**Floor-mounted six-axis robot arm for light spot welding**

**Who and why**
- Sheet-metal plants that run and repair their own cells need an arm for light welding guns and part handling.
- An idle cell costs them more than the spare part, so their own fitters must be able to mend it.

**What it must do**
- Carry 20 kg, gun and hoses included, with its centre 100 mm off the tool face.
- Reach 2.13 m from the base axis to the wrist centre.
- Turn at least ±150° at the base and bend at least ±90° at the wrist.
- Move the base, shoulder and elbow at 145°/s or more and the wrist axes at 250°/s or more.
- Bring the three main axes to full speed within 0.8 s at full reach and load.
- Repeat within ±0.1 mm.
- Pass its wrist through a 350 mm wide opening.

**Site**
- Two shifts a day, indoors, with dust and splashes: IP54.
- 400 V three-phase through a separate cabinet; 3.5 kW mean power.
- At most 360 kg, moved by the plant's forklift.

**Must fit**
- Floor plate: four M16 anchors on a 335 mm square; 12 mm dowels at (130, 170) and (-130, -170) mm from its centre.
- Tools: ISO 9409-1-63-4-M6.
- At least six signal wires at the wrist. Gun hoses and welding cable run outside.

**Safety and repair**
- Every axis holds when power fails.
- A full-speed run into the end of travel at the base, shoulder or elbow may damage only cheap parts that are changed on the spot.
- Any motor can be changed with hand tools, without taking the arm apart.
- Positions survive a year switched off.

**Business**
- 300 arms a year.
- Price aim: €28,000 without the cabinet.

---

**What 20 kg at full reach asks of the joints**

I start with estimated masses: lower arm 48 kg, elbow 43 kg, forearm 25 kg, hand 7 kg and load 20 kg. With both links level, their centres lie 0.4, 0.8, 1.5, 1.88 and 2.05 m from the shoulder axis. The holding torque there is 9.81 × 145 kg m = 1,425 N m. The elbow holds about 490 N m. The wrist bend holds about 43 N m.

The base lifts nothing but must accelerate everything. About 300 kg m² brought to 200°/s in 0.7 s takes 300 × 5.0 = 1,500 N m. The shoulder, with about 203 kg m² brought to 198°/s, needs 1,425 + 203 × 4.9, or about 2,420 N m.

**A plain chain of joints**

A parallel linkage would keep the elbow motor low. That motor weighs 9.5 kg, so at 0.8 m it costs the shoulder 75 N m. Extra rods and bearings are a poor trade for that. A balancer is not needed either, since a 1,568 N m reducer holds the arm unaided, as long as my masses are right. Both would also be more for the buyer to maintain.

The shoulder stands 278 mm forward and 705 mm high. The lower arm is 800 mm long. The wrist centre lies 1,045 mm ahead of the elbow and 195 mm above it. Stretched out, the reach is 278 + 800 + √(1,045² + 195²) = 2,141 mm.

**Drives with little backlash**

Repeatability rules out ordinary gearboxes. The three main axes get cycloidal reducers, whose own bearings carry the links. The wrist axes get lighter strain wave reducers with crossed-roller bearings.

| Axis | Motor | Ratio | Rated / peak, N m | Speed, °/s |
|---|---|---|---|---|
| J1 | 3 kW | 112.9 | 1,176 / 2,940 | 200 |
| J2 | 4 kW | 121 | 1,568 / 3,920 | 198 |
| J3 | 2 kW | 121 | 920 / 2,500 | 163 |
| J4 | 750 W | 80 | 134 / 400 | 296 |
| J5 | 400 W | 80 | 70 / 178 | 333 |
| J6 | 400 W | 50 | 42 / 125 | 333 |

The fastest motors among these are J5, at 333 ÷ 6 × 80 = 4,440 rpm of 5,000, and J2, at 3,993 rpm of 4,500.

Each motor has a brake. At J2 it holds 35 × 121 = 4,235 N m, at J3 12 × 121 = 1,452 N m and at J5 1.5 × 80 = 120 N m, all well above the gravity loads.

**A base with a hole through it**

A cable bundle outside the base would sweep the floor and snag. I use a hollow J1 reducer and put its motor to one side. A 28-tooth pinion drives an 86-tooth gear round a lined cable sleeve with a 46 mm bore. The supply voltage helps here: at 400 V the largest motors need only 1.5 mm² cores, in 10 mm cables.

The reducer's bearing is the tightest item in the arm. With three axes accelerating together I estimate 3,730 N m of tilt against 3,920 N m allowed.

**The lower arm on one side**

A two-sided arm would need a second bearing at each joint and would enclose the motors. A one-sided arm bolts straight to the reducer outputs. The J2 and J3 motors then sit on the far side of their joints, free to be withdrawn.

The price to pay is twist, so the arm is a closed box about 120 mm deep with walls of about 9 mm. At J2, fifteen M14 screws at 40 kN hold by friction: 0.15 × 40 kN × 1,149 mm, the sum of their radii, gives 6,900 N m against the 3,920 N m peak.

The arm is aluminium A356. The bare casting weighs about 27 kg. In iron, with the same walls, it would add some 45 kg at 0.4 m, which takes the holding torque to 1,600 N m, past the reducer's rating.

**A slim forearm and a flat wrist**

The wrist motors could sit behind the elbow and drive through nested shafts. Those would fill the bore that the cables need. Placed in the fork, the two motors weigh 3.2 kg and cost J3 only 27 N m. They lie crosswise and drive through belts under two covers. The width is 2 × (104 + 0.85 + 44) = 298 mm.

J5 has its reducer in one cheek. J6 is driven through a shaft on the J5 axis and a pair of mitre gears. Bending J5 therefore turns J6 a little, which the controller corrects.

The J4 motor sits behind the elbow and drives through a coupling and a long shaft, beside the cable bore. The forearm is a cast tube of about 110 mm with 6 mm walls. Under the 1,020 N m that I estimate at the J4 bearing, it sees 1,020,000 ÷ 48,300 mm³ = 21 MPa.

**Stops that give way first**

J1, J2 and J3 each have a replaceable steel stop in a polyurethane sleeve. At J1's peak torque the force is 2,940 ÷ 0.136 m = 21.6 kN. The post's 20 mm peg then sees about 520 MPa at its root and the stem 410 MPa, which tempered 42CrMo4 stands.

The J3 pin is soft S355 because it protects aluminium. Its stem yields right through at about 17 kN, and J3's peak torque gives 18 kN. A hard push into that stop can therefore cost a pin, and as drawn neither this pin nor J2's block can be changed on the spot. The pin must rise 54 mm to leave the arm, but meets the elbow housing after 6 mm. The block must rise 10 mm, but meets the turntable after 4 mm. Before release, the pin needs a seat that opens to the arm's outer face, and the block one that it leaves sideways.

**Castings, gears and the price**

At 300 a year, sand castings need only patterns, while dies for links this size would not pay back. The pedestal and turntable are ductile iron, where weight does little harm and stiffness helps. The housings and links that the shoulder lifts are cast in aluminium. At J2 and J3 the motor's pilot is cut in the same set-up as the reducer's seat, since the pinion must run true between the reducer's gears.

The gears that we make are tempered 42CrMo4, hobbed last. The four pinions and the J4 gear are then gas nitrided for two-shift wear. Quenching would distort the teeth and add flank grinding to the price. Plates and covers in sheet steel are laser cut. Both wrist motors are one type, as are all four pulleys and both covers.

**Thirteen cables and four joints to pass**

In the pedestal the harness makes one free turn, 960 mm between its grips. At ±167° that is a twist of 174° a metre. At J2 and J3 it runs in sleeved loops behind the arm, and the last five cables go on through the hollow J4 drive. The grommets are slit, so a harness made on a bench goes in with its plugs on. An eight-pole socket and two threaded holes for hose clips serve the gun.

**Building and mending it**

The J1 reducer, gear and sleeve go into the turntable, which is screwed to the pedestal from below. The J2 drive, lower arm, complete elbow and forearm follow. The wrist is built on a bench and bolted on. The harness, the connector box, the forklift brackets and the base cover come last.

Each motor comes out from outside. J4's coupling is loosened through a plug hole, and J5 and J6 lie behind the covers. Each motor carries its axis's brake, so from J2 on the links beyond it must be supported before it is removed. A falling link could crush the fitter, and no joint has a lock of its own. The stops do that work, once the gun is off. For the J2 motor, the lower arm is laid back and the forearm raised upright. Then 48 × 0.4 + 43 × 0.8 + 32 × 0.995 = 85 kg m lie behind the shoulder and press the arm onto its stop with about 840 N m, where the stop takes 3,920 N m. For the J3 motor, the lower arm stands upright and the forearm is folded down, which leaves about 100 N m on the J3 stop. For J4 to J6 the arm keeps this second pose with the hand in line, so that the hand can swing only some 10°. A dead J2 or J3 motor can't drive its joint there. Its links must then hang in a taut sling from a crane or the forklift before the motor is loosened: round the elbow for J2, where they weigh at most (48 × 0.4 + 43 × 0.8 + 25 × 1.5 + 7 × 1.88) ÷ 0.8 = 130 kg, and round the forearm for J3. If J5 is dead with the hand bent, a strap holds the hand. Before release, the controller must get a service mode that lets J2 and J3 creep the last 3° onto their buffers, and the service manual must show both poses and the slings. A pin at J1 and gauge notches at the other joints restore the zeros. Belts, bearings and seals are stock sizes. 
The forks need something to lift by, so each side of the turntable has a pad with a bracket on four M12 screws. The bracket is 200 mm of steel tube, 180 × 100 × 8 mm, and the forks enter it from the front with the arm folded back. Each bracket carries half of 333 kg, or 1,630 N, 90 mm off its pad. If one wall took all the bending, it would see 147,000 ÷ 2,130 mm³ = 69 MPa, which S355 stands easily. The cable loops are tied up clear of the far fork first. The brackets come off before the arm runs, since the loops could catch on them.

**Check against the brief**

- Load 20 kg: held by calculation at J3 (490 of 920 N m) and J5 (43 of 70 N m). J2's 1,425 of 1,568 N m leaves only 9% on estimated masses, so the links must be weighed first. The running bearing loads, with only 5% in hand at J1 and 10% at J4, must then be worked out again and are to be tested. If they are too high, the 0.7 s start can stretch to 0.8 s; if that isn't enough, a larger reducer is needed.
- Reach: met, 2,141 mm.
- Travel: met, ±167° at the base and ±110° at the wrist bend.
- Speed: met by motor speed, 163°/s at the slowest main axis and 296°/s at the slowest wrist axis.
- Full speed in 0.8 s: designed for 0.7 s; to be tested.
- Repeatability and two-shift life: to be tested.
- 350 mm opening: met, 298 mm.
- IP54: O-rings, lip seals and gaskets are in place; to be tested.
- 400 V: met. Mean power of 3.5 kW: to be tested.
- Mass: estimated at 303 kg with 13 kg of forklift brackets, though my link-by-link sum is nearer 333 kg. Both are under 360 kg, but the second by only 27 kg, so the limit isn't proven until the first arm is weighed.
- Forklift handling: brackets provided, strong enough by calculation; the lift, and the room for the cable loops beside the far fork, are to be tested.
- Floor plate, tool face and signal wires: met, with holes for the M16 anchors on a 335 mm square and for both 12 mm dowels, four M6 threads on a 63 mm circle, and eight wires for six.
- Holding without power: met by brake torque.
- End-of-travel crash: missed at J2 and J3 until their stops get the new seats; the blow itself is to be tested at all three joints.
- Motor change by hand tools: access and resting poses provided, to be tested. Missed for a dead J2 or J3 motor, which also calls for a sling and a crane or the forklift. Either both joints get a lock that holds them where they stop, or the buyer must be asked whether lifting gear is allowed.
- A year switched off: met by calculation, 19 Ah ÷ 0.3 mA = 63,000 h.
- Price: not costed, so the €28,000 aim is open until the parts are quoted. Sand castings, unground gear teeth, repeated parts and the missing balancer serve it.

Two more weak spots remain. J4 to J6 have no end buffers and rely on the controller. The outside cable loops may touch each other in some poses, so their sleeves need inspection.

design.py (build123d, millimetres) builds the pieces and their assembly, and ends with product, the parts list, where each made piece names the folder of its shop programs. Part 1 of 5:

FILE: design.py
"""Six-axis floor-mounted arm, 20 kg payload, 2.13 m reach."""

import functools
import math
from dataclasses import dataclass, replace

from build123d import *


# ---------------------------------------------------------------- patterns and features

WAYS = {"+X": (1, 0, 0), "-X": (-1, 0, 0), "+Y": (0, 1, 0), "-Y": (0, -1, 0), "+Z": (0, 0, 1), "-Z": (0, 0, -1)}
PITCH = {3: 0.5, 4: 0.7, 5: 0.8, 6: 1, 8: 1.25, 10: 1.5, 12: 1.75, 14: 2}
TAP_DRILL = {3: 2.5, 4: 3.3, 5: 4.2, 6: 5, 8: 6.8, 10: 8.5, 12: 10.2, 14: 12}
CLEAR = {3: 3.4, 4: 4.5, 5: 5.5, 6: 6.6, 8: 9, 10: 11, 12: 13.5, 14: 15.5}
DRILL_POINT = 140
CUT, KEEP, FLIP = Mode.SUBTRACT, Mode.INTERSECT, Rot(X=180)


def polar(radius, angle, centre=(0, 0)):
    return centre[0] + radius * math.cos(math.radians(angle)), centre[1] + radius * math.sin(math.radians(angle))


def ring(d, count, start=0, centre=(0, 0)):
    return [polar(d / 2, start + 360 * k / count, centre) for k in range(count)]


def corners(width, height, centre=(0, 0)):
    return [(centre[0] + i * width / 2, centre[1] + j * height / 2) for i, j in ((1, 1), (-1, 1), (-1, -1), (1, -1))]


def sense(axis):
    return -1 if axis[0] == "-" else 1


def spot(axis, at, centre=(0, 0)):
    """The point at `at` on an axis; centre holds the other two coordinates in the order x, y, z."""
    point = list(centre)
    point.insert("XYZ".index(axis[-1]), at)
    return Vector(*point)


def facing(axis, at, centre=(0, 0)):
    return Plane(spot(axis, at, centre), x_dir=(0, 1, 0) if axis[-1] == "X" else (1, 0, 0), z_dir=WAYS[axis])


def across(axis, at):
    """The sketch plane whose u and v are the other two coordinates."""
    return facing({"X": "+X", "Y": "-Y", "Z": "+Z"}[axis[-1]], at)


def outline(*points):
    """A closed outline through (u, v) or (u, v, corner radius)."""
    with BuildSketch() as sketch:
        make_face(Wire.make_polygon([p[:2] for p in points]).edges())
        for u, v, radius in (p for p in points if len(p) == 3):
            fillet(sketch.vertices().sort_by_distance((u, v, 0))[0], radius)
    return sketch.sketch


def hull(*circles):
    """The outline that a cord takes round circles (u, v, radius), listed anticlockwise."""
    following = [*circles[1:], circles[0]]
    leaves = [math.degrees(math.atan2(b[1] - a[1], b[0] - a[0]) - math.acos((a[2] - b[2]) / math.dist(a[:2], b[:2]))) for a, b in zip(circles, following)]
    with BuildSketch() as sketch:
        with BuildLine():
            for k, (a, b) in enumerate(zip(circles, following)):
                if a[2]:
                    CenterArc(a[:2], a[2], leaves[k - 1], (leaves[k] - leaves[k - 1]) % 360)
                Line(polar(a[2], leaves[k], a), polar(b[2], leaves[k], b))
        make_face()
    return sketch.sketch


def disc(d, *centres):
    with BuildSketch() as sketch:
        with Locations(*centres or [(0, 0)]):
            Circle(d / 2)
    return sketch.sketch


def tile(width, height, radius=0, *centres, angle=0):
    with BuildSketch() as sketch:
        with Locations(*centres or [(0, 0)]):
            if radius:
                RectangleRounded(width, height, radius, rotation=angle)
            else:
                Rectangle(width, height, rotation=angle)
    return sketch.sketch


def sector(radius, width, start, end, corner=3):
    """A stretch of a ring, between two angles."""
    with BuildSketch() as sketch:
        Circle(radius + width / 2)
        Circle(radius - width / 2, mode=CUT)
        add(outline((0, 0), polar(2 * radius, start), polar(2 * radius, end)), mode=KEEP)
        fillet(sketch.vertices(), corner)
    return sketch.sketch


def prism(sketch, axis, start, end, draft=0, mode=Mode.ADD):
    """Extrudes a sketch along an axis; with draft it narrows toward the end."""
    plane = facing(("+" if end > start else "-") + axis, start)
    if plane.y_dir != across(axis, start).y_dir:
        sketch = sketch.mirror(Plane.XZ)
    faces = [face if face.normal_at().Z > 0 else -face for face in sketch.faces()]
    solid = plane * extrude(faces, abs(end - start), taper=draft, mode=Mode.PRIVATE)
    return solid if mode == Mode.PRIVATE else add(solid, mode=mode)


def border(faces):
    """The edges round a patch of faces."""
    return [e for face in faces for e in face.edges() if sum(e in other.edges() for other in faces) == 1]


def raised(sketch, axis, start, end, draft=0, mode=Mode.ADD):
    """A pad or boss of a casting, its edges rounded at the end."""
    for solid in prism(sketch, axis, start, end, draft, Mode.PRIVATE).solids():
        ends = solid.faces().sort_by(Axis((0, 0, 0), spot(axis, end - start)))
        add(solid.fillet(CAST_EDGE, ends[-1].edges()), mode=mode)


def spun(section, axis="Z", centre=(0, 0), mode=Mode.ADD):
    """Revolves a half section, a sketch or points (radius, place on the axis), about an axis."""
    section = outline(*section) if isinstance(section, (list, tuple)) else section
    solid = facing("+" + axis, 0, centre) * revolve(Plane.XZ * section, Axis.Z, mode=Mode.PRIVATE)
    return solid if mode == Mode.PRIVATE else add(solid, mode=mode)


def stepped(*steps, edge=0.0):
    """One side of a turned section from steps (diameter, from, to); edge breaks the outer corners, a negative one those of a bore."""
    points = []
    for k, (d, start, end) in enumerate(steps):
        proud = [edge and (not 0 <= n < len(steps) or (d - steps[n][0]) * edge > 4 * edge * edge) for n in (k - 1, k + 1)]
        points += [(d / 2 - edge, start), (d / 2, start + abs(edge))] if proud[0] else [(d / 2, start)]
        points += [(d / 2, end - abs(edge)), (d / 2 - edge, end)] if proud[1] else [(d / 2, end)]
    return points


def turned(outside, inside=None):
    """The half section between an outside and a bore, both listed upward."""
    return [*outside, *(inside or [(0, outside[0][1]), (0, outside[-1][1])])[::-1]]


@dataclass(frozen=True)
class Holes:
    """Like holes in the face that looks along `axis`. kind: drill, ream or tap; sink: a counterbore's diameter and depth; lead: a countersink's depth."""

    axis: str
    at: float
    points: list
    d: float
    depth: float
    kind: str = "drill"
    through: bool = False
    sink: tuple = (0, 0)
    angle: float = DRILL_POINT
    lead: float = 0

    @property
    def drill(self):
        return {"tap": TAP_DRILL.get(self.d), "ream": round(self.d - 0.2, 1)}.get(self.kind, self.d)

    @property
    def drill_depth(self):
        return self.depth + (0 if self.through else {"tap": 3 * PITCH.get(self.d, 0), "ream": 2}.get(self.kind, 0))

    @property
    def point(self):
        return self.drill / 2 / math.tan(math.radians(self.angle / 2))

    def places(self, lift=0.0):
        """Where screw heads or pins sit: on the face or the counterbore's floor, and `lift` above it."""
        return [facing(self.axis, self.at + sense(self.axis) * (lift - self.sink[1]), p).location for p in self.points]

    def backs(self):
        """Where screw heads sit at the far end of through holes."""
        return [facing(self.axis, self.at - sense(self.axis) * self.depth, p).location * FLIP for p in self.points]

    def threads(self):
        ends = [(spot(self.axis, self.at, p), spot(self.axis, self.at - sense(self.axis) * self.depth, p)) for p in self.points]
        return [{"male": False, "d": self.d, "pitch": PITCH[self.d], "from": tuple(a), "to": tuple(b)} for a, b in ends if self.kind == "tap"]


def tapped(axis, at, points, size, depth, through=False, lead=0):
    return Holes(axis, at, points, size, depth, "tap", through, lead=lead)


def cleared(axis, at, points, size, depth, sink=(0, 0)):
    return Holes(axis, at, points, CLEAR[size], depth, "drill", True, sink)


def reamed(axis, at, points, d, depth, through=False, lead=0):
    return Holes(axis, at, points, d, depth, "ream", through, lead=lead)


def drill(*sets):
    tools = []
    for holes in sets:
        mouth = [(holes.d / 2 + holes.lead, 0), (holes.d / 2, -holes.lead)] if holes.lead else [(holes.d / 2, 0)]
        wall = [(holes.sink[0] / 2, 0), (holes.sink[0] / 2, -holes.sink[1]), (holes.d / 2, -holes.sink[1])] if holes.sink[0] else mouth
        wall.append((holes.d / 2, -holes.depth))
        if holes.drill_depth > holes.depth:
            wall += [(holes.drill / 2, -holes.depth), (holes.drill / 2, -holes.drill_depth)]
        tool = spun([(0, 0), *wall, (0, -holes.drill_depth - (0 if holes.through else holes.point))], mode=Mode.PRIVATE)
        tools += [facing(holes.axis, holes.at, p) * tool for p in holes.points]
    add(tools, mode=CUT)


@dataclass(frozen=True)
class Bore:
    """A machined round seat from the face at `at` down to `floor`, with a lead-in; with `land` it is a ring groove round that diameter."""

    axis: str
    at: float
    floor: float
    d: float
    centre: tuple = (0, 0)
    lead: float = 0.5
    land: float = 0


def bore(*seats):
    for seat in seats:
        r, depth = seat.d / 2, abs(seat.at - seat.floor)
        mouth = [(r + seat.lead, 0), (r, -seat.lead)] if seat.lead else [(r, 0)]
        tool = spun([(seat.land / 2, 0), *mouth, (r, -depth), (seat.land / 2, -depth)], mode=Mode.PRIVATE)
        add(facing(seat.axis, seat.at, seat.centre) * tool, mode=CUT)


def seal_groove(axis, at, ring_d, centre=(0, 0)):
    """The face groove for an O-ring of 3 mm cord."""
    return Bore(axis, at, at - sense(axis) * SEAL_DEPTH, ring_d + 7, centre, 0, ring_d - 1)


@dataclass(frozen=True)
class Notch:
    """A slot in the face at `at`. Run out over an edge, it is half of a joint's zero mark: at zero a gauge blade goes into both halves."""

    axis: str
    at: float
    depth: float
    start: tuple
    end: tuple
    width: float = 3


def notch(*marks):
    for mark in marks:
        prism(hull((*mark.start, mark.width / 2), (*mark.end, mark.width / 2)), mark.axis[-1], mark.at, mark.at - sense(mark.axis) * mark.depth, mode=CUT)


def drain_seat(axis, at, centre):
    """The counterbore for the O-ring round a grease drain."""
    return Bore(axis, at, at - sense(axis) * SEAL_DEPTH, DRAIN_RING + 7, centre, 0)


def roof(axis, at, pull, half=300):
    """A section along the pull for all that lies behind the face at `at`, which falls away from the parting by the draft."""
    fall, back = at - sense(axis) * half * math.tan(math.radians(DRAFT)), at - sense(axis) * 2000
    points = [(0, at), (half, fall), (half, back), (-half, back), (-half, fall)]
    return outline(*(p if pull < axis[-1] else p[::-1] for p in points))


def tooth_flank(module, teeth):
    """Points (radius, angle from the tooth's middle) up one involute flank."""
    pitch, alpha = module * teeth / 2, math.radians(20)
    base, root, tip = pitch * math.cos(alpha), pitch - 1.25 * module, pitch + module
    half = (math.pi * module / 2 - BACKLASH * module) / (2 * pitch) + math.tan(alpha) - alpha
    rolls = [math.sqrt((r / base) ** 2 - 1) for r in (max(base, root), tip)]
    steps = [rolls[0] + (rolls[1] - rolls[0]) * k / 3 for k in range(4)]
    flank = [(base * math.hypot(1, t), math.degrees(half - t + math.atan(t))) for t in steps]
    return flank if base < root else [(root, flank[0][1]), *flank[1:]]


def gear(module, teeth):
    """A spur gear with a tooth on +X."""
    flank = tooth_flank(module, teeth)
    with BuildSketch() as sketch:
        with BuildLine():
            for angle in (360 * k / teeth for k in range(teeth)):
                up, down = [polar(r, angle - a) for r, a in flank], [polar(r, angle + a) for r, a in flank[::-1]]
                Spline(*up)
                Line(up[-1], down[0])
                Spline(*down)
                Line(down[-1], polar(flank[0][0], angle + 360 / teeth - flank[0][1]))
        make_face()
    return sketch.sketch


# ---------------------------------------------------------------- sizes

DRAFT = 1
PLAY = 0.04  # a spigot is this much under its H7 seat
BOND = 0.25  # a glued tube is this much under its bore
GRIP = 0.02  # a pressed journal is this much over its bore
DOWEL_GRIP = 0.03  # a pressed dowel's hole is reamed this much under
FLOAT = 0.5  # a bearing that doesn't locate its shaft has this much room at its outer ring
RUN = 0.2  # between the turning parts of a bought unit, on the diameter
BACKLASH = 0.03  # of the module, off each tooth
SEAL_CORD, SEAL_DEPTH = 3, 2.3
PAD = 2  # machined faces stand this far proud of the cast skin
EDGE = 0.5  # lead-in chamfer of turned pieces and pegs
CAST_EDGE, CORE_EDGE = 1.5, 0.8  # the round on a casting's outer edges, and the chamfer on the mouths of its cored pockets
IRON_WALL, ALU_WALL = 9, 8
KEYS = {14: (5, 5, 3), 19: (6, 6, 3.5), 22: (6, 6, 3.5), 35: (10, 8, 5)}  # DIN 6885: width, height, depth in the shaft
SHAFT_ROOT = 6  # from a motor's face to the shoulder of its shaft

# Skeleton: (x, z) of the joints
SHOULDER = (278, 705)
ARM, LEAN = 800, 24
RISE, FOREARM, HAND = 195, 1045, 105
ELBOW = polar(ARM, 90 + LEAN, SHOULDER)
WRIST = (ELBOW[0] + FOREARM, ELBOW[1] + RISE)
SEAT = -100  # y of the faces that carry the J2 and J3 reducers
CARRIER = -141  # y of the faces that carry the lower arm


@dataclass(frozen=True)
class Motor:
    """An AC servo motor: face at z = 0, shaft toward +z. Pairs are (diameter or side, length)."""

    rating: str
    frame: float
    notch: float
    flange: float
    length: float
    brake: float
    cap: tuple
    pilot: tuple
    circle: float
    screw: int
    shaft: tuple
    tip: int
    rotor: tuple
    plugs: tuple
    kg: float

    @property
    def holes(self):
        return ring(self.circle, 4, 45)


# The shafts of J1 to J3 stand in the reducers' grease. The maker's oil seal in the flange keeps it from the brake; the two are drawn as one
J1_MOTOR = Motor("3 kW 14.3 N m, 4500 rpm top, brake 24 V 20 N m, FKM shaft seal", 176, 38, 18, 180, 48, (120, 34), (114.3, 3), 200, 12, (35, 55), 8, (100, 80), (23, 17), 17)
J2_MOTOR = replace(J1_MOTOR, rating="4 kW 19.1 N m, 4500 rpm top, brake 24 V 35 N m, FKM shaft seal", length=286, brake=70, cap=(96, 30), rotor=(100, 150), kg=23)
J3_MOTOR = Motor("2 kW 9.55 N m, 4500 rpm top, brake 24 V 12 N m, FKM shaft seal", 130, 33, 12, 180, 44, (90, 34), (110, 5), 145, 8, (22, 55), 6, (74, 95), (23, 17), 9.5)
J4_MOTOR = Motor("750 W 2.39 N m, 5000 rpm top, brake 24 V 3.2 N m", 80, 17, 8, 142, 38, (68, 32), (70, 3), 90, 6, (19, 35), 6, (44, 66), (12, 12), 3.2)
WRIST_MOTOR = Motor("400 W 1.27 N m, 5000 rpm top, brake 24 V 1.5 N m", 60, 12, 7, 116, 34, (52, 26), (50, 3), 70, 5, (14, 30), 5, (32, 56), (12, 12), 1.6)
PLUGS = {23: (27, 40), 17: (21, 34), 12: (15, 22)}  # circular plugs by their thread: diameter, length
SOCKET, SOCKET_THREAD = 12, 7


@dataclass(frozen=True)
class Cycloid:
    """A two-stage cycloidal reducer of the RV-E kind: the case's seat at z = 0, the output toward +z."""

    rating: str
    flange_d: float
    body_d: float
    depth: float
    carrier_d: float
    circle: float
    screw: int
    clusters: tuple  # inner and outer radius of the carrier's screws, and the angle of the first cluster
    cluster_screw: int
    module: float
    face: float
    kg: float

    @property
    def case_holes(self):
        return ring(self.circle, 16)

    @property
    def carrier_holes(self):
        inner, outer, first = self.clusters
        return [polar(r, first + 120 * k + a) for k in range(3) for r, a in ((inner, -21), (inner, 21), (outer, -31), (outer, 0), (outer, 31))]

    @property
    def dowel(self):
        return [polar(self.clusters[1], self.clusters[2] + 300)]

    @property
    def crank_angles(self):
        return [self.clusters[2] + 60 + 120 * k for k in range(3)]

    @property
    def crank_r(self):
        return self.module * (SUN_TEETH + CRANK_TEETH) / 2

    @property
    def drain(self):
        return [polar(self.crank_r, self.crank_angles[1])]

    @property
    def gears_d(self):
        return 2 * self.crank_r + self.module * (CRANK_TEETH + 2)

    @property
    def gears(self):
        return -self.depth - 6 - self.face, -self.depth - 6


SUN_TEETH, CRANK_TEETH, RING_PINS = 18, 54, 40  # 1 + 40 x 54 / 18 = 121
CASE_FLANGE, CASE_NOSE = 22, 33
J2_UNIT = Cycloid("RV-160E class, 1568 N m", 302, 250, 34, 210, 280, 12, (58, 89, 30), 14, 1.5, 12, 26.5)
J3_UNIT = Cycloid("RV-110E class, 1078 N m", 244, 200, 30, 170, 224, 8, (47, 70, 53), 12, 1.25, 10, 16)


@dataclass(frozen=True)
class Wave:
    """A strain wave reducer unit: the output face at z = 0, the input toward -z. Pairs are (diameter, how far back it ends)."""

    boss: tuple
    case: tuple
    flange: tuple
    pilot: tuple
    hub: tuple
    circle: float
    screw: int
    output: tuple  # circle, count and size of the output's screws
    recess: float
    hollow: float
    kg: float

    @property
    def case_holes(self):
        return ring(self.circle, 12, 15)

    @property
    def seal(self):
        return -(self.flange[1] + self.pilot[1]) / 2

    @property
    def output_holes(self):
        return ring(self.output[0], self.output[1], 180 / self.output[1])


J4_UNIT = Wave((152, 8), (166, 36), (190, 48), (168, 62), (56, 74), 179, 6, (116, 12, 8), 60, 36, 10)
J5_UNIT = Wave((64, 5), (90, 33), (108, 43), (90, 51), (20, 53), 99, 4, (36, 8, 6), 20, 0, 1.7)
J6_UNIT = replace(J5_UNIT, output=(52, 8, 5))
J1_RATIO, J4_RATIO, J5_RATIO, J6_RATIO = 36.75, 50, 80, 50  # of the reducers alone

# Pedestal and connector box
FOOT, FOOT_BOW, FOOT_CORNER, FOOT_H = 416, 13, 22, 28
ANCHORS, SCOOP, SCOOP_EDGE = corners(335, 335), 74, 10
FLARE = [(250, 24), (222, 52), (197, 78), (160, 118), (135, 158), (122, 190), (117, 222), (116, 260)]
NECK_R, NECK_TOP, WAIST_R, COLLAR_TOP = 116, 323, 112, 362
DECK_LOW, DECK, DECK_HOLE = 318, 341, 104
# The angle that holds the fixed end of the harness hangs from a pad under a shelf on the front wall
BRIDGE_X, BRIDGE_Z, BRIDGE_SHELF, BRIDGE_PAD = 116, 130, (46, 48, 12), (20, 42, 3)
BRIDGE_LEG, BRIDGE_DROP, BRIDGE_W, BRIDGE_FLANGE, BRIDGE_BEND, BRIDGE_CLOCK = -30, 75, 36, 52, 3, -121
BRIDGE_HOLES = [(BRIDGE_X, y) for y in (12, -12)]
# From there the harness climbs in one free turn to the J1 sleeve: radius and height every 60 degrees, from +Y on
COIL, COIL_BEND = [(130, 70), (110, 145), (110, 155), (100, 165), (85, 190), (65, 250), (0, 305)], 75
BASE_COVER, BASE_COVER_HOLES, LEDGE, LEDGE_HOLE = (334, 2), ring(316, 8, 22.5), (8, 16), 296  # shuts the foot from below
DRAIN_RING, J1_DRAIN, J1_DRAIN_Z = 10, (0, 69), 331  # old grease leaves each cycloidal reducer through its carrier
J1_ZERO = [(141, 0)]  # at zero a 6 mm pin goes up through the lug into the turntable
LUG_TIP, LUG_W, LUG_TOP, LUG_LOW = 150, 30, 336, 282
DUCT_END, DUCT_Z, DUCT_W, DUCT_H, DUCT_BORE = -235, 104, 120, 110, 88
DUCT_FLANGE, DUCT_ROOM = 19, (100, 90, 6)  # behind the flange that takes the box's screws, the duct is cored to an even wall
BOX_W, BOX_H, BOX_DEPTH, BOX_Z, LID_DEPTH = 166, 200, 61, 138, 22
SHEET, BEND_R = 1.5, 1.5
BOX_GASKET, SPACER = 2, (12, 6.4, 1.6)  # rubber, squeezed to the thickness of the washers in it
LID_GASKET, LID_GAP, LID_GASKET_W = 5, 3.2, 8  # foam, free and squeezed
LID_PLAY = 0.5  # a side, over the box
INLETS = [(0, k * 65) for k in (-1, 0, 1)]  # motors J1 to J3, signals, motors J4 to J6
INLET_CUT, INLET_HOLES = (60, 35, 2), (83, 32)  # Han 10 B bulkhead housing
# Guide pins and bushes take the place of each insert's four screws, so that a hood goes onto its own inlet only
INSERT_HOLES, INLET_CODES = (57, 27), (("pin", "pin", "bush", "bush"), ("pin", "bush", "pin", "bush"), ("pin", "bush", "bush", "pin"))
BOARD, BOARD_AT, BOARD_HOLES, BOARD_HOLE_D, STANDOFF = (72, 52, 1.6), (-37, 60), corners(64, 44), 3.2, 10
CELL, CLIP_ARM, CLIP_FOOT, CLIP_AT = (34, 61.5), 28, 2.5, (27, 60)
EARTH_AT, EARTH_STUD, LUG_SHEET, LUG_LENGTH = (-68, -34), (5, 10), 1, 18
HARNESS_D = 30  # over the sleeve of nine cables
CORDS = [
    (10, 0, (19, 8)), (10, 0, (0, 8)), (6, 1, (16, -4)), (6, 1, (16, -11)), (7, 0, (-19, 8)), (6, 1, (8, -4)), (7, 2, (-8, -8)),
    (6, 1, (8, -11)), (7, 2, (-16, -8)), (6, 1, (0, -4)), (7, 2, (-24, -8)), (6, 1, (0, -11)), (6, 1, (24, -11)),
]
# Where the cables lie in the grommets: all of them at J1, the last nine in the lower arm, the last five in the forearm
WAIST_LANES = [polar(14, 60 + side * angle) for angle in (23, 61, 95, 129, 163) for side in (1, -1)] + ring(8.6, 3)
ARM_LANES, EARTH_LANE = [*ring(19, 8), (0, 0)], polar(13, 202.5)
WRIST_LANES = [polar(6.3, 72 * k) for k in (1, 3, 4, 2, 0)]
GROMMET_D, GROMMET_FLATS, GROMMET_NECK, GRIP_PLATE = 44, 41, 20, 3

# Turntable
TABLE_LOW, TABLE_TOP, TABLE_D, TABLE_EDGE = 432, 498, 334, 4
# The robot is carried by two forklift brackets, one bolted to each side of the table. Folded for transport (J2 at -90, J3 at
# -45 degrees), its centre of mass lies over the middle between them; the eye at the rear only takes a steadying line.
LIFT_FACE, LIFT_BACK, LIFT_FRONT, LIFT_X, LIFT_Z, LIFT_PITCH = -216, -122, 112, -51, 463, (107, 37)
LIFT_HEEL = (LIFT_BACK - 16, -40)
LIFT_RIB, LIFT_BOSS = 22, 28  # a rib runs from each pair of the near bracket's screws to the J1 ring; the depth of their bosses
FAR_LIFT_FACE, FAR_LIFT_PAD, FAR_LIFT_WALL = 220, (136, 60), 28  # behind the J1 motor
LIFT_TUBE, LIFT_TUBE_LENGTH, LIFT_ACCESS = (180, 100, 8), 200, 22  # the brackets' section: width, height, wall; and the holes that their screws go in through
J1_SEAT, J1_FLANGE, J1_FLANGE_D, J1_SPIGOT, J1_SPIGOT_D, J1_CARRIER_D = 424, 28, 270, 12, 226, 170
J1_MODULE, J1_PINION_TEETH, J1_GEAR_TEETH, J1_GEAR_Z, J1_GEAR_FACE = 2.5, 28, 86, 446, 18
J1_HUB_D, J1_HUB_TOP, J1_BEARING_Z, J1_SEAL_Z = 112, 455, 472, 484
J1_MOTOR_ANGLE, J1_MOTOR_SEAT = 119, 504
J1_MOTOR_AT = polar(J1_MODULE * (J1_PINION_TEETH + J1_GEAR_TEETH) / 2, J1_MOTOR_ANGLE)
J1_RING_D, GEAR_ROOM_D, PINION_ROOM_D, PINION_ROOM_FLOOR, CEILING = 275, 229, 84, 438, 486
J1_SLEEVE_D, J1_LINER, J1_HOLLOW, J1_SLEEVE_TOP = 60, (50, 46), 64, 499
WAIST_PLATE, WAIST_HOLES = (94, 68), corners(80, 50)  # holds the turning end of the harness
POST_R, POST_END, POST_W, POST_ROOT = 136, 310, 22, 10  # the J1 stop's toe, and its stem's width and root radius
STOP_R, POST_FOOT, POST_SCREW_Y = 149, (24, 88, 34), (32, -32)
BUFFER, STOP_D = (26, 32), 20  # diameter and length of the sleeve on a stop, and the peg that carries it
BUFFER_BORE = STOP_D - 0.4
DRUM_R, DRUM_BACK, DRUM_FLANGE, J2_MOTOR_SEAT = 166, 35, 34, 95
J2_MOTOR_FLANGE, J2_MOTOR_FLANGE_T, MOTOR_THROAT = (200, 200, 16), 20, 100
WEB_HEEL, WEB_TOE = -72, 195
WEB_NOTCH, WEB_NOTCH_Y, WEB_NOTCH_R = (70, 637), -45, 16  # the web is cut back to here for the harness, with round corners
HEEL_RIB, HEEL_RIB_AT, HEEL_RIB_H = (70, 100), (-25, -85), 12  # under the gear room's ceiling, it leads the web's heel to the J1 ring
PORT_POCKET, PORT_POCKET_D, PORT_POCKET_FLOOR = (80, 551), 72, -62
J2_STOP_R, J2_STOPS, J2_LUG, J2_BUFFER_ANGLE = 166, (-35, 233), (20, 36), 38
J2_CLIP_R, J2_CLIP_ANGLE, J2_EARTH_ANGLE = 153, 150, 166

# Lower arm: z runs along it from J2
ARM_INNER, ARM_PAD, RECESS_FLOOR, SPOT_FACE = -139, -136, -169.5, 1.5
ARM_BOW = [(-135, -200), (85, -259, 500), (735, -259, 500), (920, -212)]  # (z, y, radius) of the outer face
HUB_R, WINDOW_R = (126, 108), (112, 92)
ARM_EDGE, ARM_WALL = 28, 9
HATCHES, HATCH_D, HATCH_PLATE, HATCH_HOLES = (270, 420), 60, (104, 80, 2), corners(86, 62)
CROSS_WALLS = (WINDOW_R[0] + ARM_WALL, ARM - WINDOW_R[1] - ARM_WALL)  # they close the box behind each window
ARM_EARTH, ARM_DRAIN_Y = (-76, HATCHES[0] - 25), -155
CARRIER_WASHERS = {14: (28, 15, 2.5), 12: (24, 13, 2.5)}  # ISO 7089, 300 HV
# The J2 stop block, from its toe along the way it travels and outward
BLOCK_OUTLINE, BLOCK_SCREWS, BLOCK_T = [(0, 0, 13), (100, 0, 13), (100, 22, 13), (28, 22, 13)], [(28, 22), (100, 11)], 12
BLOCK_SPIGOT, BLOCK_SPIGOT_AT, BLOCK_TOE = (36, 10), (62, 11), 22
# The J3 stop pin: its shank, how far that lies under the pad, the radius at the stem's root, and the set screw's groove
PIN_SHANK, PIN_SINK, PIN_ROOT, PIN_GROOVE, PIN_SCREW = (32, 48), 6, 2.5, (28, 15, 25), (8, 20)
PIN_ANGLE, PIN_PAD, PIN_BOSS = -33, 44, 56

# Elbow housing, about J3
ELBOW_R, ELBOW_BACK, J3_MOTOR_SEAT = 147, 6, 40
ELBOW_NECK = (-106, 128)
BARREL_R, BARREL_REAR, BARREL_FRONT = 100, -126, 197
COLLAR_R, COLLAR_REAR = 106, 131
TAIL_R, TAIL_LOBE, TAIL_END, TAIL_WALL = 74.5, 52.5, -192, 19
J4_MODULE, J4_PINION_TEETH, J4_GEAR_TEETH, J4_GEAR_FACE, J4_MOTOR_ANGLE = 1.25, 30, 48, 16, -25
J4_MOTOR_AT = polar(J4_MODULE * (J4_PINION_TEETH + J4_GEAR_TEETH) / 2, J4_MOTOR_ANGLE, (0, RISE))
BULKHEAD = (82, 98)  # the wall that carries the pinion's bearing and the sleeve's seal
GEAR_CASE = (196, 120)  # the neck is cored up to the wall round the J4 gears: its diameter, and the height over which it joins the side
GUARD, GUARD_ENDS, GUARD_BOSS = (34, 30), (-110, 73), (52, 60)  # the tube round the J4 shaft; its front boss's diameter and end
REAR_BOSS, REAR_WEB, REAR_BEARING = (56, -126, -100), 14, -124  # for the shaft's second bearing: diameter, from and to
SHAFT_SEAL_FLOOR = 74
COUPLING, COUPLING_SCREW = (44, 52), (15, 8)  # diameter and length; a clamp screw from the axis and from the end
J4_PORTS, J4_PORT_FACE, ACCESS_FACE = [(115, RISE + 60), (115, RISE - 60)], 90, 99
TOP_LUGS, TOP_LUG_D, TOP = corners(189, 144, (16, 0)), 19, RISE + 104
NAME_PAD, NAME_PAD_AT = (105, 66, 4), 42
J3_LUG, J3_LUG_H = (141, 92, 34), 34  # the block over J3: radius, angle and width
J3_STOP_R, J3_STOP_W, J3_STOP_H, J3_ZERO = 138, 26, 18, -19
J3_STOPS = ((-38, -14), (94, 104))  # the low, long lugs that the pin meets, from and to
BRACKET_HOLES = [(90, 160), (-90, 152)]
J3_CLIP_R, J3_CLIP_ANGLE, J3_PORTS = 124, 210, [(-85, 0), (85, 0)]
J3_RIBS = (240, 22, 5)  # two ribs carry the grease ports and join the reducer's ring to the motor's pad: over both, thickness, corner
ELBOW_HATCH, ELBOW_HATCH_FACE = (-20, RISE + 18), 104

# Forearm, about J3
RING_REAR, RING_FRONT, RING_D, RING_SPIGOT = 198, 222, 212, (150, 5)
J4_SLEEVE_D, J4_LINER, J4_SLEEVE_END = 32, (24, 22), 74
DOME = (242, 298)
TUBE_END, TUBE_D, TUBE_WALL, TUBE_FLANGE, TUBE_SPIGOT = 742, (110, 106), 6, (148, 14), (100, 5)
ROOT_HOLES, NECK_HOLES = ring(188, 10), ring(128, 12, 15)
NECK_BORE, NECK_PLATE, NECK_PLATE_HOLES = 76, (98, 2), ring(88, 3, 90)  # holds the turning end of the wrist cables

# Wrist, about its centre
FORK_REAR, FORK_NECK_D = TUBE_END - FOREARM, (152, 164)
OVAL_REAR, OVAL_R = -186, (79, 71)
FORK_SIDE, FORK_GAP, FORK_THROAT, FORK_WALL, FORK_DECK = 104, 63, -104, 6, 16
CHEEK_BOSS, CHEEK_CORE_END = 128, -40  # the cheeks are cored round the boss of the J5 bores as far as this x
COVER_DEPTH, COVER_EDGE, COVER_WALL, COVER_DENT = 44, 17, 4, 3
GASKET, GASKET_GAP = 1, 0.85  # under each cover, free and squeezed
DENT_EYE, DENT_SLOT = (82, -171), (180, 58, 22, -77)  # sizes, then x
TILT_SIDE, TILT_D, NOSE_D, NOSE_END, BAND = 60, 112, 118, 91, (132, 30, 57)
NOSE_FLANGE, NOSE_HOLES = 3, [p for p in ring(125, 10) if abs(p[0]) < TILT_SIDE]
DUST_RING = (118, 91, 3)
MITRE_PORTS = [(25, 0), (-25, 0)]
J5_OUTPUT, J6_OUTPUT, TOOL_D = 57, 92, 116
BELT_PITCH, PULLEY_TEETH, BELT_W, J5_BELT, J6_BELT = 5, 32, 9, 580, 450  # HTD 5M
J5_MOTOR_X, J6_MOTOR_X = ((PULLEY_TEETH * BELT_PITCH - belt) / 2 for belt in (J5_BELT, J6_BELT))
PULLEY_D, PULLEY_FLANGE_D, PULLEY_LENGTH, PULLEY_FACE = 49.8, 56, 24.5, 11
PULLEY_ROOT = FORK_SIDE + SHAFT_ROOT
MOTOR_PLATE, MOTOR_PLATE_HOLES = 6, corners(24, 86)
MITRE_MODULE, MITRE_TEETH, MITRE_BACK = 1.5, 28, J6_OUTPUT - J6_UNIT.hub[1]
MITRE_SHIM = (20, 14, 0.5)  # chosen at assembly for the backlash
TRUNNION_SPIGOT, TRUNNION_SHOULDER, TRUNNION_END, TRUNNION_HOLES = 48, 78, 102, ring(58, 6)
USER_SOCKET_X, FORK_CLAMPS = -176, [(-178, 54), (-178, -54)]
FORK_TAPS, FORK_TAP_BOSS = [(-163, -38), (-70, -88)], (16, 58)  # for the clips of a tool's hoses

# Bearings and shaft seals: bore, outside, width
BEARINGS = {"6814": (70, 90, 10), "6004": (20, 42, 12), "6003": (17, 35, 10)}
J1_SEAL, J4_SEAL = (J1_SLEEVE_D, 80, 8), (J4_SLEEVE_D, 42, 7)
SHAFT_SEAL, CROSS_SEAL = (25, 38, 7), (17, 30, 7)  # where the J4 shaft and the cross shaft leave their grease rooms
SHAFT_SEAL_LEAD = (0.75, 3)  # these two go through their lips from the dry side, which takes less of a lead-in
J1_SEAL_LEAD, J4_SEAL_LEAD = (2, 6), (1.5, 5)  # DIN 3760 lead-in of their shafts: off the radius, and how long
J4_FACE_RING, J5_FACE_RING = 85, 50  # O-rings on the outputs of the wave reducers


# ---------------------------------------------------------------- pedestal and connector box

J1_CARRIER_HOLES, J1_DOWEL = ring(138, 12, 15), [polar(69, 0)]
J1_CASE_HOLES = [polar(124, a) for a in range(0, 360, 30) if a != 120]
DUCT_HOLES = corners(92, 82, (0, DUCT_Z))

PEDESTAL_BORES = {
    "collar": Bore("+Z", COLLAR_TOP, DECK + 4, 206),
    "pilot": Bore("+Z", DECK + 4, DECK, J1_CARRIER_D),
    "cable way": Bore("+Z", DECK, DECK_LOW - 4, DECK_HOLE),
    "screw seat": Bore("-Z", DECK_LOW - 6, DECK_LOW, 160, lead=0),
    "drain ring": drain_seat("+Z", DECK, J1_DRAIN),
    "cover seat": Bore("-Z", 0, LEDGE[0], BASE_COVER[0] + 2, lead=0),
    **{f"anchor seat {k + 1}": Bore("+Z", FOOT_H + 1, FOOT_H - 2, 40, p, 2) for k, p in enumerate(ANCHORS)},
}
PEDESTAL_HOLES = {
    # Four M16 anchors on a 335 square, two dowels and two levelling screws
    "anchors": Holes("+Z", FOOT_H - 2, ANCHORS, 18, FOOT_H - 2, through=True, lead=EDGE),
    "floor dowels": reamed("+Z", FOOT_H + 1, [(130, 170), (-130, -170)], 12, FOOT_H + 1, True, 1.5),
    "levelling screws": tapped("+Z", FOOT_H + 1, [(-130, 170), (130, -170)], 12, FOOT_H + 1, True, 1.5),
    "carrier screws": cleared("+Z", DECK, J1_CARRIER_HOLES, 12, DECK - DECK_LOW),
    "carrier dowel": reamed("+Z", DECK, J1_DOWEL, 10 - DOWEL_GRIP, DECK - DECK_LOW, True),
    "box screws": tapped("-X", DUCT_END, DUCT_HOLES, 6, 12),
    "bridge screws": tapped("-Z", BRIDGE_Z, BRIDGE_HOLES, 6, BRIDGE_SHELF[2], True),
    "cover screws": tapped("-Z", LEDGE[0], BASE_COVER_HOLES, 5, LEDGE[1] - LEDGE[0], True),
    "zero": reamed("+Z", LUG_TOP, J1_ZERO, 6, 31, True),
    "drain": Holes("+Z", DECK, [J1_DRAIN], TAP_DRILL[8], DECK - J1_DRAIN_Z + 4),
    "drain passage": Holes("+Y", WAIST_R + 2, [(J1_DRAIN[0], J1_DRAIN_Z)], TAP_DRILL[8], WAIST_R + 1 - J1_DRAIN[1]),
    "J1 grease outlet": tapped("+Y", WAIST_R + 2, [(J1_DRAIN[0], J1_DRAIN_Z)], 8, 12),
}


def foot_plan(inset=0):
    side = FOOT - 2 * inset
    points = corners(side, side)
    with BuildSketch() as plan:
        with BuildLine():
            for k in range(4):
                ThreePointArc(points[k], polar(side / 2 + FOOT_BOW, 90 + 90 * k), points[(k + 1) % 4])
        make_face()
        fillet(plan.vertices(), FOOT_CORNER)
    return plan.sketch


def flare(points, *neck):
    with BuildSketch() as section:
        with BuildLine():
            Spline(*points, tangents=((-1, 1), (0, 1)))
            Polyline(points[-1], *neck, (0, neck[-1][1]), (0, 0), (points[0][0], 0), points[0])
        make_face()
    return section.sketch


def scoops(grow=0):
    """Clears the flare round each anchor."""
    for k, anchor in enumerate(ANCHORS):
        prism(hull((*anchor, SCOOP + grow), (*polar(140, 45 + 90 * k, anchor), SCOOP + grow + 104)), "Z", 0, NECK_TOP, mode=CUT)


@functools.cache
def pedestal_body():
    with BuildPart() as body:
        spun(flare(FLARE, (NECK_R, NECK_TOP), (WAIST_R, NECK_TOP + 7), (WAIST_R, DECK), (NECK_R, DECK + 8), (NECK_R, COLLAR_TOP)))
        fillet(body.faces().sort_by(Axis.Z)[-1].edges(), CAST_EDGE)
        scoops()
        skin = body.faces().filter_by(GeomType.REVOLUTION).edges()
        fillet([e for e in skin if e.geom_type == GeomType.BSPLINE and abs(e.center().Y) > 1], SCOOP_EDGE)
        prism(outline((-230, 0), (230, 0), (230, FOOT_H - 1), (0, FOOT_H + 3), (-230, FOOT_H - 1)), "X", -230, 230)
        prism(foot_plan(), "Z", 0, COLLAR_TOP, mode=KEEP)
        sides = [face for face in body.faces().filter_by(GeomType.CYLINDER) if face.center().Z < FOOT_H]
        fillet([e for e in border(sides) if e.center().Z > 1], CAST_EDGE)
        half_w, half_h = DUCT_W / 2, DUCT_H / 2
        duct = [(half_w, half_h - 1, 14), (0, half_h), (-half_w, half_h - 1, 14), (-half_w, 1 - half_h, 14), (0, -half_h), (half_w, 1 - half_h, 14)]
        prism(outline(*((p[0], DUCT_Z + p[1], *p[2:]) for p in duct)), "X", DUCT_END, -NECK_R)
        lug = outline((WAIST_R - 4, LUG_LOW - 4), (LUG_TIP, LUG_TOP - 18, 6), (LUG_TIP, LUG_TOP, 3), (WAIST_R - 4, LUG_TOP))
        for side in (1, -1):
            raised(lug, "Y", 0, side * LUG_W / 2, 2)
    return body.part


@functools.cache
def pedestal_room():
    with BuildPart() as room:
        inner = [(r - IRON_WALL * (1.4 if z < 130 else 1.1), z) for r, z in FLARE]
        spun(flare(inner, (inner[-1][0], DECK_LOW - 16), (inner[-1][0] - 12, DECK_LOW - 3)))
        scoops(IRON_WALL)
        prism(foot_plan(IRON_WALL + 2), "Z", 0, COLLAR_TOP, mode=KEEP)
        prism(disc(DUCT_BORE, (0, DUCT_Z)), "X", DUCT_END, -60)
        prism(tile(*DUCT_ROOM, (0, DUCT_Z)), "X", DUCT_END + DUCT_FLANGE, -60)
        prism(tile(*BRIDGE_SHELF[:2], 10, (BRIDGE_X + 11, 0)), "Z", BRIDGE_Z + BRIDGE_PAD[2], BRIDGE_Z + BRIDGE_SHELF[2], mode=CUT)
        prism(tile(*BRIDGE_PAD[:2], 6, (BRIDGE_X, 0)), "Z", BRIDGE_Z, BRIDGE_Z + BRIDGE_PAD[2], mode=CUT)
        prism(disc(2 * FOOT) - disc(LEDGE_HOLE), "Z", LEDGE[0] - 3, LEDGE[1], mode=CUT)
    return room.part


def make_pedestal():
    with BuildPart() as pedestal:
        add(pedestal_body())
        add(pedestal_room(), mode=CUT)
        bore(*PEDESTAL_BORES.values())
        drill(*PEDESTAL_HOLES.values())
    return pedestal.part


def grommet_hole():
    """Its two flats keep a grommet from turning with the cables."""
    return disc(GROMMET_D) & tile(GROMMET_FLATS, 2 * GROMMET_D)


def bridge_strip(end):
    """The eye round the grommet, and the strip that runs on from it to `end`."""
    with BuildSketch() as strip:
        add(hull((0, 0, GROMMET_D / 2 + 10), (BRIDGE_W / 2, GROMMET_D, 0), (-BRIDGE_W / 2, GROMMET_D, 0)))
        add(tile(BRIDGE_W, end, 0, (0, end / 2)))
        add(grommet_hole(), rotation=BRIDGE_CLOCK, mode=CUT)
    return strip.sketch


def make_pedestal_plate():
    outer = BRIDGE_BEND + GRIP_PLATE
    fold, under = BRIDGE_DROP - outer, BRIDGE_DROP - GRIP_PLATE
    flange = outline((fold - 1, 0), (BRIDGE_DROP, 0, outer), (BRIDGE_DROP, BRIDGE_FLANGE), (under, BRIDGE_FLANGE), (under, GRIP_PLATE, BRIDGE_BEND), (fold - 1, GRIP_PLATE))
    with BuildPart() as plate:
        prism(bridge_strip(fold), "Z", 0, GRIP_PLATE)
        prism(flange, "X", -BRIDGE_W / 2, BRIDGE_W / 2)
        prism(disc(CLEAR[6], *((0, y - BRIDGE_LEG) for _, y in BRIDGE_HOLES)), "Y", under, BRIDGE_DROP, mode=CUT)
    return plate.part


def make_base_cover():
    """Keeps dust and water out of the foot, and the slack of the harness off the floor."""
    with BuildPart() as cover:
        prism(disc(BASE_COVER[0]), "Z", 0, BASE_COVER[1])
        prism(disc(CLEAR[5], *BASE_COVER_HOLES), "Z", 0, BASE_COVER[1], mode=CUT)
    return cover.part


def make_base_gasket():
    with BuildPart() as gasket:
        prism(disc(BASE_COVER[0] - 2) - disc(LEDGE_HOLE + 4), "Z", 0, GASKET)
        prism(disc(CLEAR[5], *BASE_COVER_HOLES), "Z", 0, GASKET, mode=CUT)
    return gasket.part


def tray(width, height, depth):
    """A sheet folded up on four sides, its outside on z = 0."""
    outer, lap = BEND_R + SHEET, BEND_R - 0.2
    with BuildPart() as folded:
        prism(tile(width - 2 * outer, height - 2 * outer), "Z", 0, SHEET)
        for axis, span, length in (("Y", width, height), ("X", height, width)):
            for side in (1, -1):
                edge = span / 2 - outer
                with BuildSketch() as bend:
                    with Locations((side * edge, outer)):
                        Circle(outer)
                        Circle(BEND_R, mode=CUT)
                    with Locations((side * (edge + outer / 2), outer / 2)):
                        Rectangle(outer, outer, mode=KEEP)
                    with Locations((side * (span - SHEET) / 2, outer + 1)):
                        Rectangle(SHEET, 2)
                prism(bend.sketch, axis, outer - length / 2, length / 2 - outer)
                wall = tile(SHEET, depth - outer - 2, 0, (side * (span - SHEET) / 2, (depth + outer + 2) / 2))
                prism(wall, axis, outer - lap - length / 2, length / 2 - outer + lap)
    return folded.part


# The box lies on the duct with z toward the rear, y up and x toward the near side.
CLINCH_HOLE = {3: 4.2, 4: 5.4, 6: 8.7}
DUCT_IN_BOX = (0, DUCT_Z - BOX_Z)
BOX_SCREWS = [(y, z - BOX_Z) for y, z in DUCT_HOLES]
STANDOFFS = [(BOARD_AT[0] + u, BOARD_AT[1] + v) for u, v in BOARD_HOLES]
BOX_OPENINGS = [(DUCT_BORE, [DUCT_IN_BOX]), (CLEAR[6], BOX_SCREWS), (CLINCH_HOLE[3], STANDOFFS), (CLINCH_HOLE[6], [CLIP_AT]), (EARTH_STUD[0], [EARTH_AT])]
LID_W, LID_H, LID_SCREW_DEPTH, LID_SCREW_Y = BOX_W + 2 * (SHEET + LID_PLAY), BOX_H + 2 * (SHEET + LID_PLAY), 14, (-32, 32)
LID_FACE, LID_SCREW_HOLE = BOX_DEPTH + LID_GAP + SHEET, 5
INLET_SCREWS = [p for centre in INLETS for p in corners(*INLET_HOLES, centre)]


def box_section(inset=0):
    half, radius = BOX_W / 2 - inset, BEND_R + SHEET - inset
    return outline((-half, inset, radius), (half, inset, radius), (half, BOX_DEPTH), (-half, BOX_DEPTH))


def make_box_end():
    """Is welded on all round, so the box has no open corner."""
    with BuildPart() as end:
        prism(box_section(), "Z", 0, SHEET)
    return end.part


def make_connector_box():
    with BuildPart() as box:
        prism(box_section(), "Y", SHEET - BOX_H / 2, BOX_H / 2 - SHEET)
        prism(box_section(SHEET), "Y", -BOX_H / 2, BOX_H / 2, mode=CUT)
        for d, points in BOX_OPENINGS:
            prism(disc(d, *points), "Z", 0, SHEET, mode=CUT)
        prism(disc(CLINCH_HOLE[4], *((y, LID_FACE - LID_SCREW_DEPTH) for y in LID_SCREW_Y)), "X", -BOX_W, BOX_W, mode=CUT)
    return box.part


def make_connector_lid():
    """Its skirt only sheds water and takes the screws; the gasket seals the box's rim against its face."""
    with BuildPart() as lid:
        add(tray(LID_W, LID_H, LID_DEPTH))
        prism(tile(*INLET_CUT, *INLETS), "Z", 0, SHEET, mode=CUT)
        prism(disc(CLINCH_HOLE[4], *INLET_SCREWS), "Z", 0, SHEET, mode=CUT)
        prism(disc(LID_SCREW_HOLE, *((y, LID_SCREW_DEPTH) for y in LID_SCREW_Y)), "X", -LID_W, LID_W, mode=CUT)
    return lid.part


def entry_height(inlet, z):
    """Where a cable enters the duct: straight behind its pin, or from the upper inlet, level with the duct's axis."""
    return DUCT_Z if inlet == 2 else BOX_Z + INLETS[inlet][1] + z


def make_box_gasket():
    """Seals the box on the duct and keeps the cables off the sheet's edge; steel washers in it take the screws' force."""
    with BuildPart() as gasket:
        with BuildSketch():
            add(tile(DUCT_W - 2, DUCT_H - 4, 13))
            add(disc(SPACER[0] + 0.5, *((y, z - DUCT_Z) for y, z in DUCT_HOLES)), mode=CUT)
            Circle(DUCT_BORE / 2 - 4, mode=CUT)
        extrude(amount=BOX_GASKET)
    return gasket.part


def make_lid_gasket():
    with BuildPart() as gasket:
        with BuildSketch():
            RectangleRounded(BOX_W, BOX_H, 1)
            RectangleRounded(BOX_W - 2 * LID_GASKET_W, BOX_H - 2 * LID_GASKET_W, 3, mode=CUT)
        extrude(amount=LID_GASKET)
    return gasket.part


def make_battery_board():
    with BuildPart() as board:
        prism(tile(*BOARD[:2]), "Z", 0, BOARD[2])
        prism(disc(BOARD_HOLE_D, *BOARD_HOLES), "Z", 0, BOARD[2], mode=CUT)
    return board.part


# ---------------------------------------------------------------- turntable


def about(centre, points):
    return [(centre[0] + u, centre[1] + v) for u, v in points]


J1_MOTOR_RING, J3_MOTOR_RING = 125, 116
FAR_LIFT_AT = (J1_MOTOR_AT[0], LIFT_Z)
LIFT_HOLES, FAR_LIFT_HOLES = corners(*LIFT_PITCH, (LIFT_X, LIFT_Z)), corners(*LIFT_PITCH, FAR_LIFT_AT)
J1_BEARING_FLOOR = J1_BEARING_Z + BEARINGS["6814"][2] + FLOAT
J2_CLIP_AT, J2_EARTH_AT = (polar(J2_CLIP_R, angle, SHOULDER) for angle in (J2_CLIP_ANGLE, J2_EARTH_ANGLE))

J2_LUG_R, J2_PORT = (J2_UNIT.flange_d + 3 + J2_LUG[0]) / 2, [(SHOULDER[0], J2_MOTOR_SEAT - J2_MOTOR_FLANGE_T - 5)]
J2_PORT_FACES = {"inlet": ("-Z", SHOULDER[1] - J2_MOTOR_FLANGE[1] / 2), "vent": ("+Z", SHOULDER[1] + J2_MOTOR_FLANGE[1] / 2)}
TURNTABLE_ZERO = Notch("-Y", SEAT - CASE_FLANGE, 4, *(polar(J2_LUG_R + k, J2_STOPS[0], SHOULDER) for k in (-13, 13)))
# The ribs' angles and thicknesses: the two upright ones are heavy, and feed the reducer's ring from the motor's flange
J2_RIBS = {angle: 30 if angle % 90 == 0 else IRON_WALL - 1 for angle in range(J2_CLIP_ANGLE - 180, J2_CLIP_ANGLE + 180, 60)}

TURNTABLE_BORES = {
    "J1 spigot": Bore("-Z", J1_SEAT, J1_SEAT + J1_SPIGOT + 3, J1_SPIGOT_D, lead=1),
    "J1 bearing": Bore("-Z", J1_BEARING_Z, J1_BEARING_FLOOR, BEARINGS["6814"][1]),  # the outer ring slides in
    "J1 seal": Bore("-Z", J1_BEARING_FLOOR, J1_SEAL_Z + J1_SEAL[2], J1_SEAL[1]),
    "sleeve": Bore("-Z", J1_SEAL_Z + J1_SEAL[2], J1_SLEEVE_TOP + 1, J1_SLEEVE_D + 4, lead=0),
    "grommet": Bore("-Z", J1_SLEEVE_TOP + 1, J1_MOTOR_SEAT + 1, GROMMET_D + 12, lead=0),
    "J1 motor": Bore("+Z", J1_MOTOR_SEAT, J1_MOTOR_SEAT - 6, J1_MOTOR.pilot[0], J1_MOTOR_AT),
    "J1 motor ring": seal_groove("+Z", J1_MOTOR_SEAT, J1_MOTOR_RING, J1_MOTOR_AT),
    "J2 spigot": Bore("-Y", SEAT, SEAT + J2_UNIT.depth + 2, J2_UNIT.body_d, SHOULDER, 1),
    "J2 motor": Bore("+Y", J2_MOTOR_SEAT, J2_MOTOR_SEAT - 6, J2_MOTOR.pilot[0], SHOULDER),
    "J2 motor ring": seal_groove("+Y", J2_MOTOR_SEAT, J1_MOTOR_RING, SHOULDER),
}
TURNTABLE_HOLES = {
    "J1 case screws": tapped("-Z", J1_SEAT, J1_CASE_HOLES, 10, 21),
    "J1 motor screws": tapped("+Z", J1_MOTOR_SEAT, about(J1_MOTOR_AT, J1_MOTOR.holes), 12, 20),
    "post screws": tapped("-Z", J1_SEAT, [(-STOP_R, y) for y in POST_SCREW_Y], 14, 30),
    "zero": reamed("-Z", J1_SEAT, J1_ZERO, 6, 12),
    "lifting eye": tapped("+Z", TABLE_TOP, [(-STOP_R, 0)], 12, 22, lead=EDGE),
    "waist plate screws": tapped("+Z", J1_MOTOR_SEAT, WAIST_HOLES, 5, 9),
    "J1 grease port": tapped("+Z", TABLE_TOP, [(-104, -26)], 8, TABLE_TOP - CEILING, True),
    "J2 case screws": tapped("-Y", SEAT, about(SHOULDER, J2_UNIT.case_holes), 12, 21),
    "bracket screws": tapped("-Y", LIFT_FACE, LIFT_HOLES, 12, 18, lead=EDGE),
    "far bracket screws": tapped("+Y", FAR_LIFT_FACE, FAR_LIFT_HOLES, 12, 18, lead=EDGE),
    "fixture hole": Holes("+Z", TABLE_TOP, [polar(148, 45)], 9, TABLE_TOP - CEILING + 1, through=True),
    "J2 motor screws": tapped("+Y", J2_MOTOR_SEAT, about(SHOULDER, J2_MOTOR.holes), 12, J2_MOTOR_FLANGE_T, True),
    "clip screw": tapped("+Y", DRUM_BACK + PAD, [J2_CLIP_AT], 6, 12),
    "earth screw": tapped("+Y", DRUM_BACK + PAD, [J2_EARTH_AT], 5, 11),
    **{f"J2 {name} passage": Holes(*face, J2_PORT, TAP_DRILL[8], (J2_MOTOR_FLANGE[1] - MOTOR_THROAT) / 2 + 1, through=True) for name, face in J2_PORT_FACES.items()},
    **{f"J2 grease {name}": tapped(*face, J2_PORT, 8, 12) for name, face in J2_PORT_FACES.items()},
    "pocket port": tapped("-Z", CEILING, [(PORT_POCKET[0] - 4, -78)], 8, PORT_POCKET[1] - PORT_POCKET_D / 2 + 2 - CEILING, True),
}


def table_plan(inset=0):
    with BuildSketch() as plan:
        Circle(TABLE_D / 2 - inset)
        add(outline((LIFT_BACK + inset, LIFT_FACE + inset, 5), (LIFT_FRONT - inset, LIFT_FACE + inset, 130 - inset), (TABLE_D / 2 - 5 - inset, LIFT_HEEL[1]), (LIFT_HEEL[0] + inset, LIFT_HEEL[1])))
        add(motor_pad(J1_MOTOR_AT, inset))
    return plan.sketch


def motor_pad(centre, inset=0):
    """The seat of an upright 180-frame motor, with draft toward the far side."""
    half = 92 - inset
    return outline(*((centre[0] + u, centre[1] + v, *r) for u, v, *r in ((half + 3, -half - 4, 20), (half, half, 22 - inset), (-half, half, 22 - inset), (-half - 3, -half - 4, 20))))


def web_outline(inset=0):
    return hull((WEB_HEEL + 1.7 * inset, TABLE_LOW + 1 + inset, 0), (WEB_TOE - 0.3 * inset, TABLE_LOW + 1 + inset, 0), (*SHOULDER, DRUM_R - inset))


def toe_pocket(grow=0):
    """Cores the web's foot from below."""
    x, y = TABLE_D / 2 - 5 + grow, SEAT + PAD + IRON_WALL + 1 - grow
    return outline((100, y), (x - 2, y), (x, -20), (100, -20))


def table_pockets(grow=0):
    """What lies open between the table's skirt, its ribs and the J1 ring."""
    rib, (front, _), (rear, _) = LIFT_RIB - grow, *LIFT_HOLES[:2]
    solid = (
        (80, POST_FOOT[1] + 16, (-STOP_R, 0)),
        (70, 24, *J1_ZERO),
        (FAR_LIFT_PAD[0], 2 * FAR_LIFT_WALL, (FAR_LIFT_AT[0], FAR_LIFT_FACE)),
        (LIFT_RIB, -LIFT_FACE, (front, LIFT_FACE / 2)),
        (LIFT_RIB, 2 * LIFT_BOSS, (rear, LIFT_FACE)),
    )
    with BuildSketch() as pockets:
        add(table_plan(IRON_WALL - grow))
        add(toe_pocket(grow))
        add(disc(J1_RING_D - 2 * grow), mode=CUT)
        add(disc(PINION_ROOM_D + 2 * (IRON_WALL - grow), J1_MOTOR_AT), mode=CUT)
        for width, height, centre in solid:
            add(tile(width - 2 * grow, height - 2 * grow, 0, centre), mode=CUT)
        add(outline((LIFT_BACK, LIFT_FACE), (LIFT_BACK + rib, LIFT_FACE), (LIFT_HEEL[0] + rib, LIFT_HEEL[1]), LIFT_HEEL), mode=CUT)
    return pockets.sketch


def web_pockets(grow=0):
    """What lies open between the ribs on the web's far side."""
    foot_x, foot_z = TABLE_D / 2 + 4 - grow, TABLE_TOP + 1 - grow
    with BuildSketch() as pockets:
        add(web_outline(IRON_WALL + 2 - grow))
        add(outline((-200, 400), (foot_x, 400), (foot_x, foot_z), (-200, foot_z)), mode=CUT)
        for angle, thickness in J2_RIBS.items():
            add(tile(360, thickness - 2 * grow, 0, polar(220, angle, SHOULDER), angle=angle), mode=CUT)
        add(disc(20 + grow, J2_CLIP_AT, J2_EARTH_AT), mode=CUT)
    return pockets.sketch


def waist_pad(grow=0):
    return tile(WAIST_PLATE[0] + 4 + 2 * grow, WAIST_PLATE[1] + 4 + 2 * grow, 9 + grow)


def drafted(sketch, axis, start, end, edge):
    """A slab with draft to both sides of a parting at 0, its edges rounded."""
    with BuildPart() as slab:
        prism(sketch, axis, 0, start, DRAFT)
        prism(sketch, axis, 0, end, DRAFT)
        ends = slab.faces().filter_by(Axis((0, 0, 0), WAYS["+" + axis]))
        fillet([e for face in ends for e in face.edges()], edge)
    return slab.part


@functools.cache
def turntable_body():
    with BuildPart() as body:
        prism(table_plan(), "Z", TABLE_LOW, TABLE_TOP + 5)
        prism(roof("+Z", TABLE_TOP, "Y"), "X", -300, 300, mode=KEEP)
        fillet(border(body.faces().sort_by(Axis.Z)[-2:]), TABLE_EDGE)
        fillet(body.faces().sort_by(Axis.Z)[0].edges(), CAST_EDGE)
        raised(motor_pad(J1_MOTOR_AT), "Z", CEILING, J1_MOTOR_SEAT)
        raised(tile(*FAR_LIFT_PAD, 6, FAR_LIFT_AT), "Y", FAR_LIFT_FACE - 3 * PAD, FAR_LIFT_FACE, DRAFT)
        prism(disc(J1_FLANGE_D), "Z", J1_SEAT, TABLE_LOW)
        prism(tile(40, POST_FOOT[1] + 8, 10, (8 - STOP_R, 0)), "Z", J1_SEAT, TABLE_LOW)
        raised(disc(20, *J1_ZERO), "Z", TABLE_LOW, J1_SEAT)
        raised(waist_pad(), "Z", CEILING, J1_MOTOR_SEAT)
        add(drafted(web_outline(), "Y", SEAT + PAD, DRUM_BACK, 4))
        prism(disc(J2_UNIT.flange_d + 2, SHOULDER), "Y", SEAT + PAD, SEAT)
        raised(tile(*J2_MOTOR_FLANGE, SHOULDER), "Y", DRUM_BACK, J2_MOTOR_SEAT, DRAFT)
        prism(disc(20, J2_CLIP_AT, J2_EARTH_AT), "Y", DRUM_BACK, DRUM_BACK + PAD)
        for angle in J2_STOPS:
            raised(tile(*J2_LUG, 3, polar(J2_LUG_R, angle, SHOULDER), angle=angle), "Y", SEAT + 12, SEAT - CASE_FLANGE, DRAFT)
        prism(disc(PORT_POCKET_D, PORT_POCKET), "Y", SEAT + PAD, PORT_POCKET_FLOOR, 2, CUT)
        fillet(body.edges().sort_by_distance(spot("Y", SEAT + PAD, polar(PORT_POCKET_D / 2, 90, PORT_POCKET)))[0], CAST_EDGE)
    return body.part
